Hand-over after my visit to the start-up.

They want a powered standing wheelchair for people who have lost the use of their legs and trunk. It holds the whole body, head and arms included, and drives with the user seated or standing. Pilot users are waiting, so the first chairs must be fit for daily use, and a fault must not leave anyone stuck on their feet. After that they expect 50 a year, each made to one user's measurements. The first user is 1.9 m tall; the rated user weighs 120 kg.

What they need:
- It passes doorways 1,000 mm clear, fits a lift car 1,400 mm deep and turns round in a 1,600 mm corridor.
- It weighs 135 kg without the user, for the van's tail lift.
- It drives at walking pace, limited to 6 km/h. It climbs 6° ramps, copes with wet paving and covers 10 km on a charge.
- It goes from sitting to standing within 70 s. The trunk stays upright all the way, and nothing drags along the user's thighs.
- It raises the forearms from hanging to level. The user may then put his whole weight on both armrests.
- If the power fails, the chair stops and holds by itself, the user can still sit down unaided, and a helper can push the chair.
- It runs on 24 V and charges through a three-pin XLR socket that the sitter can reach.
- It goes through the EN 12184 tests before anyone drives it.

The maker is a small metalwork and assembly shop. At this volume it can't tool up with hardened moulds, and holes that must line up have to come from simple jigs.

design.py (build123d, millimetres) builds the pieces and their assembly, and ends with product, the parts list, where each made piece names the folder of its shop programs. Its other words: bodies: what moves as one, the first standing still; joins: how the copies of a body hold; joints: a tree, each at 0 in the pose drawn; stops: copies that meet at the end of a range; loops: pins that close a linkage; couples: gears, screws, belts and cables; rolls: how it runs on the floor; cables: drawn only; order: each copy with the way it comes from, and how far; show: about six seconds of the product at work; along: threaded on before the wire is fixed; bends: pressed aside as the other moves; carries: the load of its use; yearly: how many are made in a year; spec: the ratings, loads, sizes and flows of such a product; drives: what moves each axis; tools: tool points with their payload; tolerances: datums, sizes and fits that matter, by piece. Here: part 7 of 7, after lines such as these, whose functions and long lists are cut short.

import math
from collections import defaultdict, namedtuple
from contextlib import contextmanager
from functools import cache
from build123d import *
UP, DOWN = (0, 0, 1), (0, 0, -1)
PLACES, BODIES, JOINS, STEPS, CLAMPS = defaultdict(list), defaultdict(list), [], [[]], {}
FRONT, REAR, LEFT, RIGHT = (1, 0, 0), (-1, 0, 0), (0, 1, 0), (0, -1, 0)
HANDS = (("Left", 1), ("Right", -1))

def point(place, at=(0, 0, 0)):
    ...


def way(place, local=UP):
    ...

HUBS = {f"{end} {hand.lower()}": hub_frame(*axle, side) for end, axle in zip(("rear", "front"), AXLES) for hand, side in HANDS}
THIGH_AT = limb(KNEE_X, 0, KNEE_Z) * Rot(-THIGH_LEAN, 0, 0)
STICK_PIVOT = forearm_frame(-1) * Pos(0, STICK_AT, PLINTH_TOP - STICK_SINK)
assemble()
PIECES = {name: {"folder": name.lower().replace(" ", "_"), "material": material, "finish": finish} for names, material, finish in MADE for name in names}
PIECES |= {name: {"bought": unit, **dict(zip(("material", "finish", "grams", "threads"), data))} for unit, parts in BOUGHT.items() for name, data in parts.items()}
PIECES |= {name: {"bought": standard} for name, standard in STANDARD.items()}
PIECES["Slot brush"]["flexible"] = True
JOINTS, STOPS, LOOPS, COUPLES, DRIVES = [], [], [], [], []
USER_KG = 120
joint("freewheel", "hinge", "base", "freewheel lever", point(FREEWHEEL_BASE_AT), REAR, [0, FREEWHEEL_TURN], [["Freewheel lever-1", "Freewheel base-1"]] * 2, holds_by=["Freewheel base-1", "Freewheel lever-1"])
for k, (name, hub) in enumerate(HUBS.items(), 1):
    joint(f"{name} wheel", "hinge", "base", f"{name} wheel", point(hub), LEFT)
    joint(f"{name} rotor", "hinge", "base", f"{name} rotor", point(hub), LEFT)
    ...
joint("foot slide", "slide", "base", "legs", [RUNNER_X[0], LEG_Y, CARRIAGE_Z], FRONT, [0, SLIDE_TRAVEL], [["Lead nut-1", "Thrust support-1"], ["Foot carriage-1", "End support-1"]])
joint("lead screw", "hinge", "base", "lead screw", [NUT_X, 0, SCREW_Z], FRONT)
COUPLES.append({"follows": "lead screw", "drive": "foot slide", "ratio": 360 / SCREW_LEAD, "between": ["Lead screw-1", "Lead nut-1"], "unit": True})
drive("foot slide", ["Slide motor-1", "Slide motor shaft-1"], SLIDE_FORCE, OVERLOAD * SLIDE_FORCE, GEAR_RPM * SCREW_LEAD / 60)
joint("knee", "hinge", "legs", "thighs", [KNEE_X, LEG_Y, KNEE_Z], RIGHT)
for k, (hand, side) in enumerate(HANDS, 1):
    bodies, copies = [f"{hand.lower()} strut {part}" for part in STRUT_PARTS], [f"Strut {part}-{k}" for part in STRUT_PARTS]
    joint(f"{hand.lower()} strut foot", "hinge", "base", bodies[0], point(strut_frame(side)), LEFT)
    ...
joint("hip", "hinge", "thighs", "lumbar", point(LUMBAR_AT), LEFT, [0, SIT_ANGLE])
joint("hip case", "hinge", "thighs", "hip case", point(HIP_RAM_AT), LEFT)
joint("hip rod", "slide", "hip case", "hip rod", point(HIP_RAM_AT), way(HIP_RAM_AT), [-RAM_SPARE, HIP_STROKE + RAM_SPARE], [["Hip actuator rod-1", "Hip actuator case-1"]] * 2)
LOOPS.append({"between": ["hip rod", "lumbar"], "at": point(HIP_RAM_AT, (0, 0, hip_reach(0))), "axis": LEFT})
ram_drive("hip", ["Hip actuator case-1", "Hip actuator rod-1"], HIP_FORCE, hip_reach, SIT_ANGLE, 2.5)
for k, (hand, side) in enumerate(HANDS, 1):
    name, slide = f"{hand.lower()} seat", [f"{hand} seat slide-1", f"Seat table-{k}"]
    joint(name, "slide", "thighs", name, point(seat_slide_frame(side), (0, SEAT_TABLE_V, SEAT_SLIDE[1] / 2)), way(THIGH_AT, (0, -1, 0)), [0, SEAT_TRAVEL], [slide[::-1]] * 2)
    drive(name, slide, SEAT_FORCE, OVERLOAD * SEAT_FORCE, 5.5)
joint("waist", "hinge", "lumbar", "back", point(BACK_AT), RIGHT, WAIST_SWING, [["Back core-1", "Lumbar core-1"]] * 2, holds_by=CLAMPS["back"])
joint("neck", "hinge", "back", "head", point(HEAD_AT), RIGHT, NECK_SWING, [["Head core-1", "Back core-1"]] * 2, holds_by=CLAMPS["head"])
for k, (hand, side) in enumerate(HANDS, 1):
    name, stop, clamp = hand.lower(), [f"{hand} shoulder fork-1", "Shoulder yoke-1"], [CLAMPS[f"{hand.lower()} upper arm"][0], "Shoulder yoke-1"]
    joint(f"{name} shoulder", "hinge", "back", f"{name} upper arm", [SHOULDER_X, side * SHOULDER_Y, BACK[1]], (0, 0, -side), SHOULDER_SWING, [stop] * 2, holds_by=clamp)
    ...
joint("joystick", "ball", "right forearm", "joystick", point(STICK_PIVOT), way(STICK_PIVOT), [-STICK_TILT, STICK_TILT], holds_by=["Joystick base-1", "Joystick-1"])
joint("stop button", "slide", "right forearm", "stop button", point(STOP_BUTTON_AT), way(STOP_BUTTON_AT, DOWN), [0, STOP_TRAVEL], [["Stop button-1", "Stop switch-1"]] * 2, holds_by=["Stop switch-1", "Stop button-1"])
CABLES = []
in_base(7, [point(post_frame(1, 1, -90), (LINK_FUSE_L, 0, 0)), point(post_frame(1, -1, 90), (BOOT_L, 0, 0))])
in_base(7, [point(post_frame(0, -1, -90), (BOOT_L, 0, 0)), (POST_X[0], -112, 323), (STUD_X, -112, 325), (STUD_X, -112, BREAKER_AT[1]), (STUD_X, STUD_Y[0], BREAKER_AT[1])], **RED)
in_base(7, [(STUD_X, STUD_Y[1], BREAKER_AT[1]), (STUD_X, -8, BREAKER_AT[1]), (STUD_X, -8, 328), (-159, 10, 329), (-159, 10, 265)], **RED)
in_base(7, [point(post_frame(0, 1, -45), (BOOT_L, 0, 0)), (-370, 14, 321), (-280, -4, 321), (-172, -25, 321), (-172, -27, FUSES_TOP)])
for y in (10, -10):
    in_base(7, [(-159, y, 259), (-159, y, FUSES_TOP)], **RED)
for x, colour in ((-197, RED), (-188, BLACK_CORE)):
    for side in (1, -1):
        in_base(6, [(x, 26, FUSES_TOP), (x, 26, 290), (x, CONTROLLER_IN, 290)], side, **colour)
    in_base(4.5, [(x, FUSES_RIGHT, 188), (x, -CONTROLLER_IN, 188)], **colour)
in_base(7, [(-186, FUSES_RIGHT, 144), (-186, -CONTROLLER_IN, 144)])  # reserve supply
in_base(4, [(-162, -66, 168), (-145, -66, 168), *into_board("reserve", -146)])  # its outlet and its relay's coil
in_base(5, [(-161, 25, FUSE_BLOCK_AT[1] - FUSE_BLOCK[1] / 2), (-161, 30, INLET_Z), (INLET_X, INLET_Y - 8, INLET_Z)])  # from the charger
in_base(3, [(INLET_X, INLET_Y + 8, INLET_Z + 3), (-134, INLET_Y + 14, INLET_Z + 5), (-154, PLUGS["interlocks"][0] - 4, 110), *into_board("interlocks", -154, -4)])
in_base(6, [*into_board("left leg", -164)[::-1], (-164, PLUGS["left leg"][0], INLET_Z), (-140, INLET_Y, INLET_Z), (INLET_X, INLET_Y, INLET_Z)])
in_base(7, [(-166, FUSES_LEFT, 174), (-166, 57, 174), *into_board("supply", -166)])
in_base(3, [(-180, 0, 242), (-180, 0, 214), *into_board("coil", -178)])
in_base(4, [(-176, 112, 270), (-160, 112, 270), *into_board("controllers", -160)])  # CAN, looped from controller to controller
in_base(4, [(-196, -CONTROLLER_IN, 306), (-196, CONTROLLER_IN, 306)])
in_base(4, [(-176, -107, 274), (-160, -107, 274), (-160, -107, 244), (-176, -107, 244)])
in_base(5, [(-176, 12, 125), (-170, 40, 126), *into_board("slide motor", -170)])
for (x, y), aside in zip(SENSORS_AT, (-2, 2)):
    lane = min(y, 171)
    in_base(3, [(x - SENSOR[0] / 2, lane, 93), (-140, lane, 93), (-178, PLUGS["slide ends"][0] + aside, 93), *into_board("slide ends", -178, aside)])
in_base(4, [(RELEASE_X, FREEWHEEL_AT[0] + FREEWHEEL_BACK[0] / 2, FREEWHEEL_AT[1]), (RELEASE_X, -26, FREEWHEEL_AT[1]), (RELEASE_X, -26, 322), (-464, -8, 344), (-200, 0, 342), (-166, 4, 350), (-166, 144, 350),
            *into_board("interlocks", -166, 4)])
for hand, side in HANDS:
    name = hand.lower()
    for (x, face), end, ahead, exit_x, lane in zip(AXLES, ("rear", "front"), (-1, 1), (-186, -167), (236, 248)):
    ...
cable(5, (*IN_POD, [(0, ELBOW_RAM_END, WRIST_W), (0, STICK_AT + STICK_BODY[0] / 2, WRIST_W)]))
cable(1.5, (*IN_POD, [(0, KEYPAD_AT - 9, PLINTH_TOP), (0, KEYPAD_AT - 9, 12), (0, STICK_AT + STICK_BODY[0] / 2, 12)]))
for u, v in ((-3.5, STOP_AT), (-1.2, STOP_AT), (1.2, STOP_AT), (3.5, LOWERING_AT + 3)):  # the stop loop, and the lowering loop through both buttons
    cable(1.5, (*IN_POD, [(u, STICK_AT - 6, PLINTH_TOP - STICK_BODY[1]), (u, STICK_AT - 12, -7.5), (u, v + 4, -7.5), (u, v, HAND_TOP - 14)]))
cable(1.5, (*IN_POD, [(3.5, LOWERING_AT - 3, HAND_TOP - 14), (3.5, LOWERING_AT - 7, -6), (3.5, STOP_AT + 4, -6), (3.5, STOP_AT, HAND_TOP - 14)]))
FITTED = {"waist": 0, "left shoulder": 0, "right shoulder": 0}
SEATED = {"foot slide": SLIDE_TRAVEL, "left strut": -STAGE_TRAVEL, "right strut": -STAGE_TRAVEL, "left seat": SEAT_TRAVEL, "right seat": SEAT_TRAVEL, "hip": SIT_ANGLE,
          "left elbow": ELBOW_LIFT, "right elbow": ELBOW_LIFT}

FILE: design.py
product = {
    "name": "Standing wheelchair",
    "yearly": 50,
    "pieces": PIECES,
    "bodies": dict(BODIES),
    "joins": JOINS,
    "joints": JOINTS,
    "stops": STOPS,
    "loops": LOOPS,
    "couples": COUPLES,
    "drives": DRIVES,
    "bends": [[f"Slot brush-{k}", part] for k in (1, 2) for part in (f"Leg-{k}", f"Countersunk screw M6x20-{6 + k}")],  # the leg, with the foremost screw in it
    "rolls": {"along": FRONT, "wheels": [[f"{name} wheel", f"Tyre-{k}"] for k, name in enumerate(HUBS, 1)]},
    "tools": [{"on": "Strut tube-1", "at": point(THIGH_AT, (0, 400, 130)), "payload_kg": USER_KG}],
    "carries": [{"on": ["Foot plate-1", "Foot plate-2"], "newtons": 9.81 * USER_KG}],
    "cables": CABLES,
    "order": STEPS[0],
    "tolerances": {"together": [["Lumbar core", "Left waist cheek"], ["Lumbar core", "Right waist cheek"], ["Back core", "Link cheek"]]},  # dowel holes, reamed through cheeks and core
    "show": [{"move": move | FITTED, "seconds": seconds} for move, seconds in ((SEATED, 2), ({"roll": 500}, 1.5), (dict.fromkeys(SEATED, 0), 2), ({"roll": 700}, 1))],
    "spec": {
        "grams": 135000,
        "volts": 24,
        "loads": [{"on": "Floor-1", "newtons": 9.81 * USER_KG}, {"on": "Hand pod-1", "newtons": 150, "way": way(STICK_PIVOT, DOWN)}, {"on": "Left pod-1", "newtons": 200, "way": RIGHT},
                  *[{"on": f"{hand} seat pan-1", "newtons": 9.81 * USER_KG / 2, "way": way(THIGH_AT, DOWN)} for hand, _ in HANDS],
                  *[{"on": f"{hand} back shell-1", "newtons": 250, "way": REAR} for hand, _ in HANDS]],
    },
}
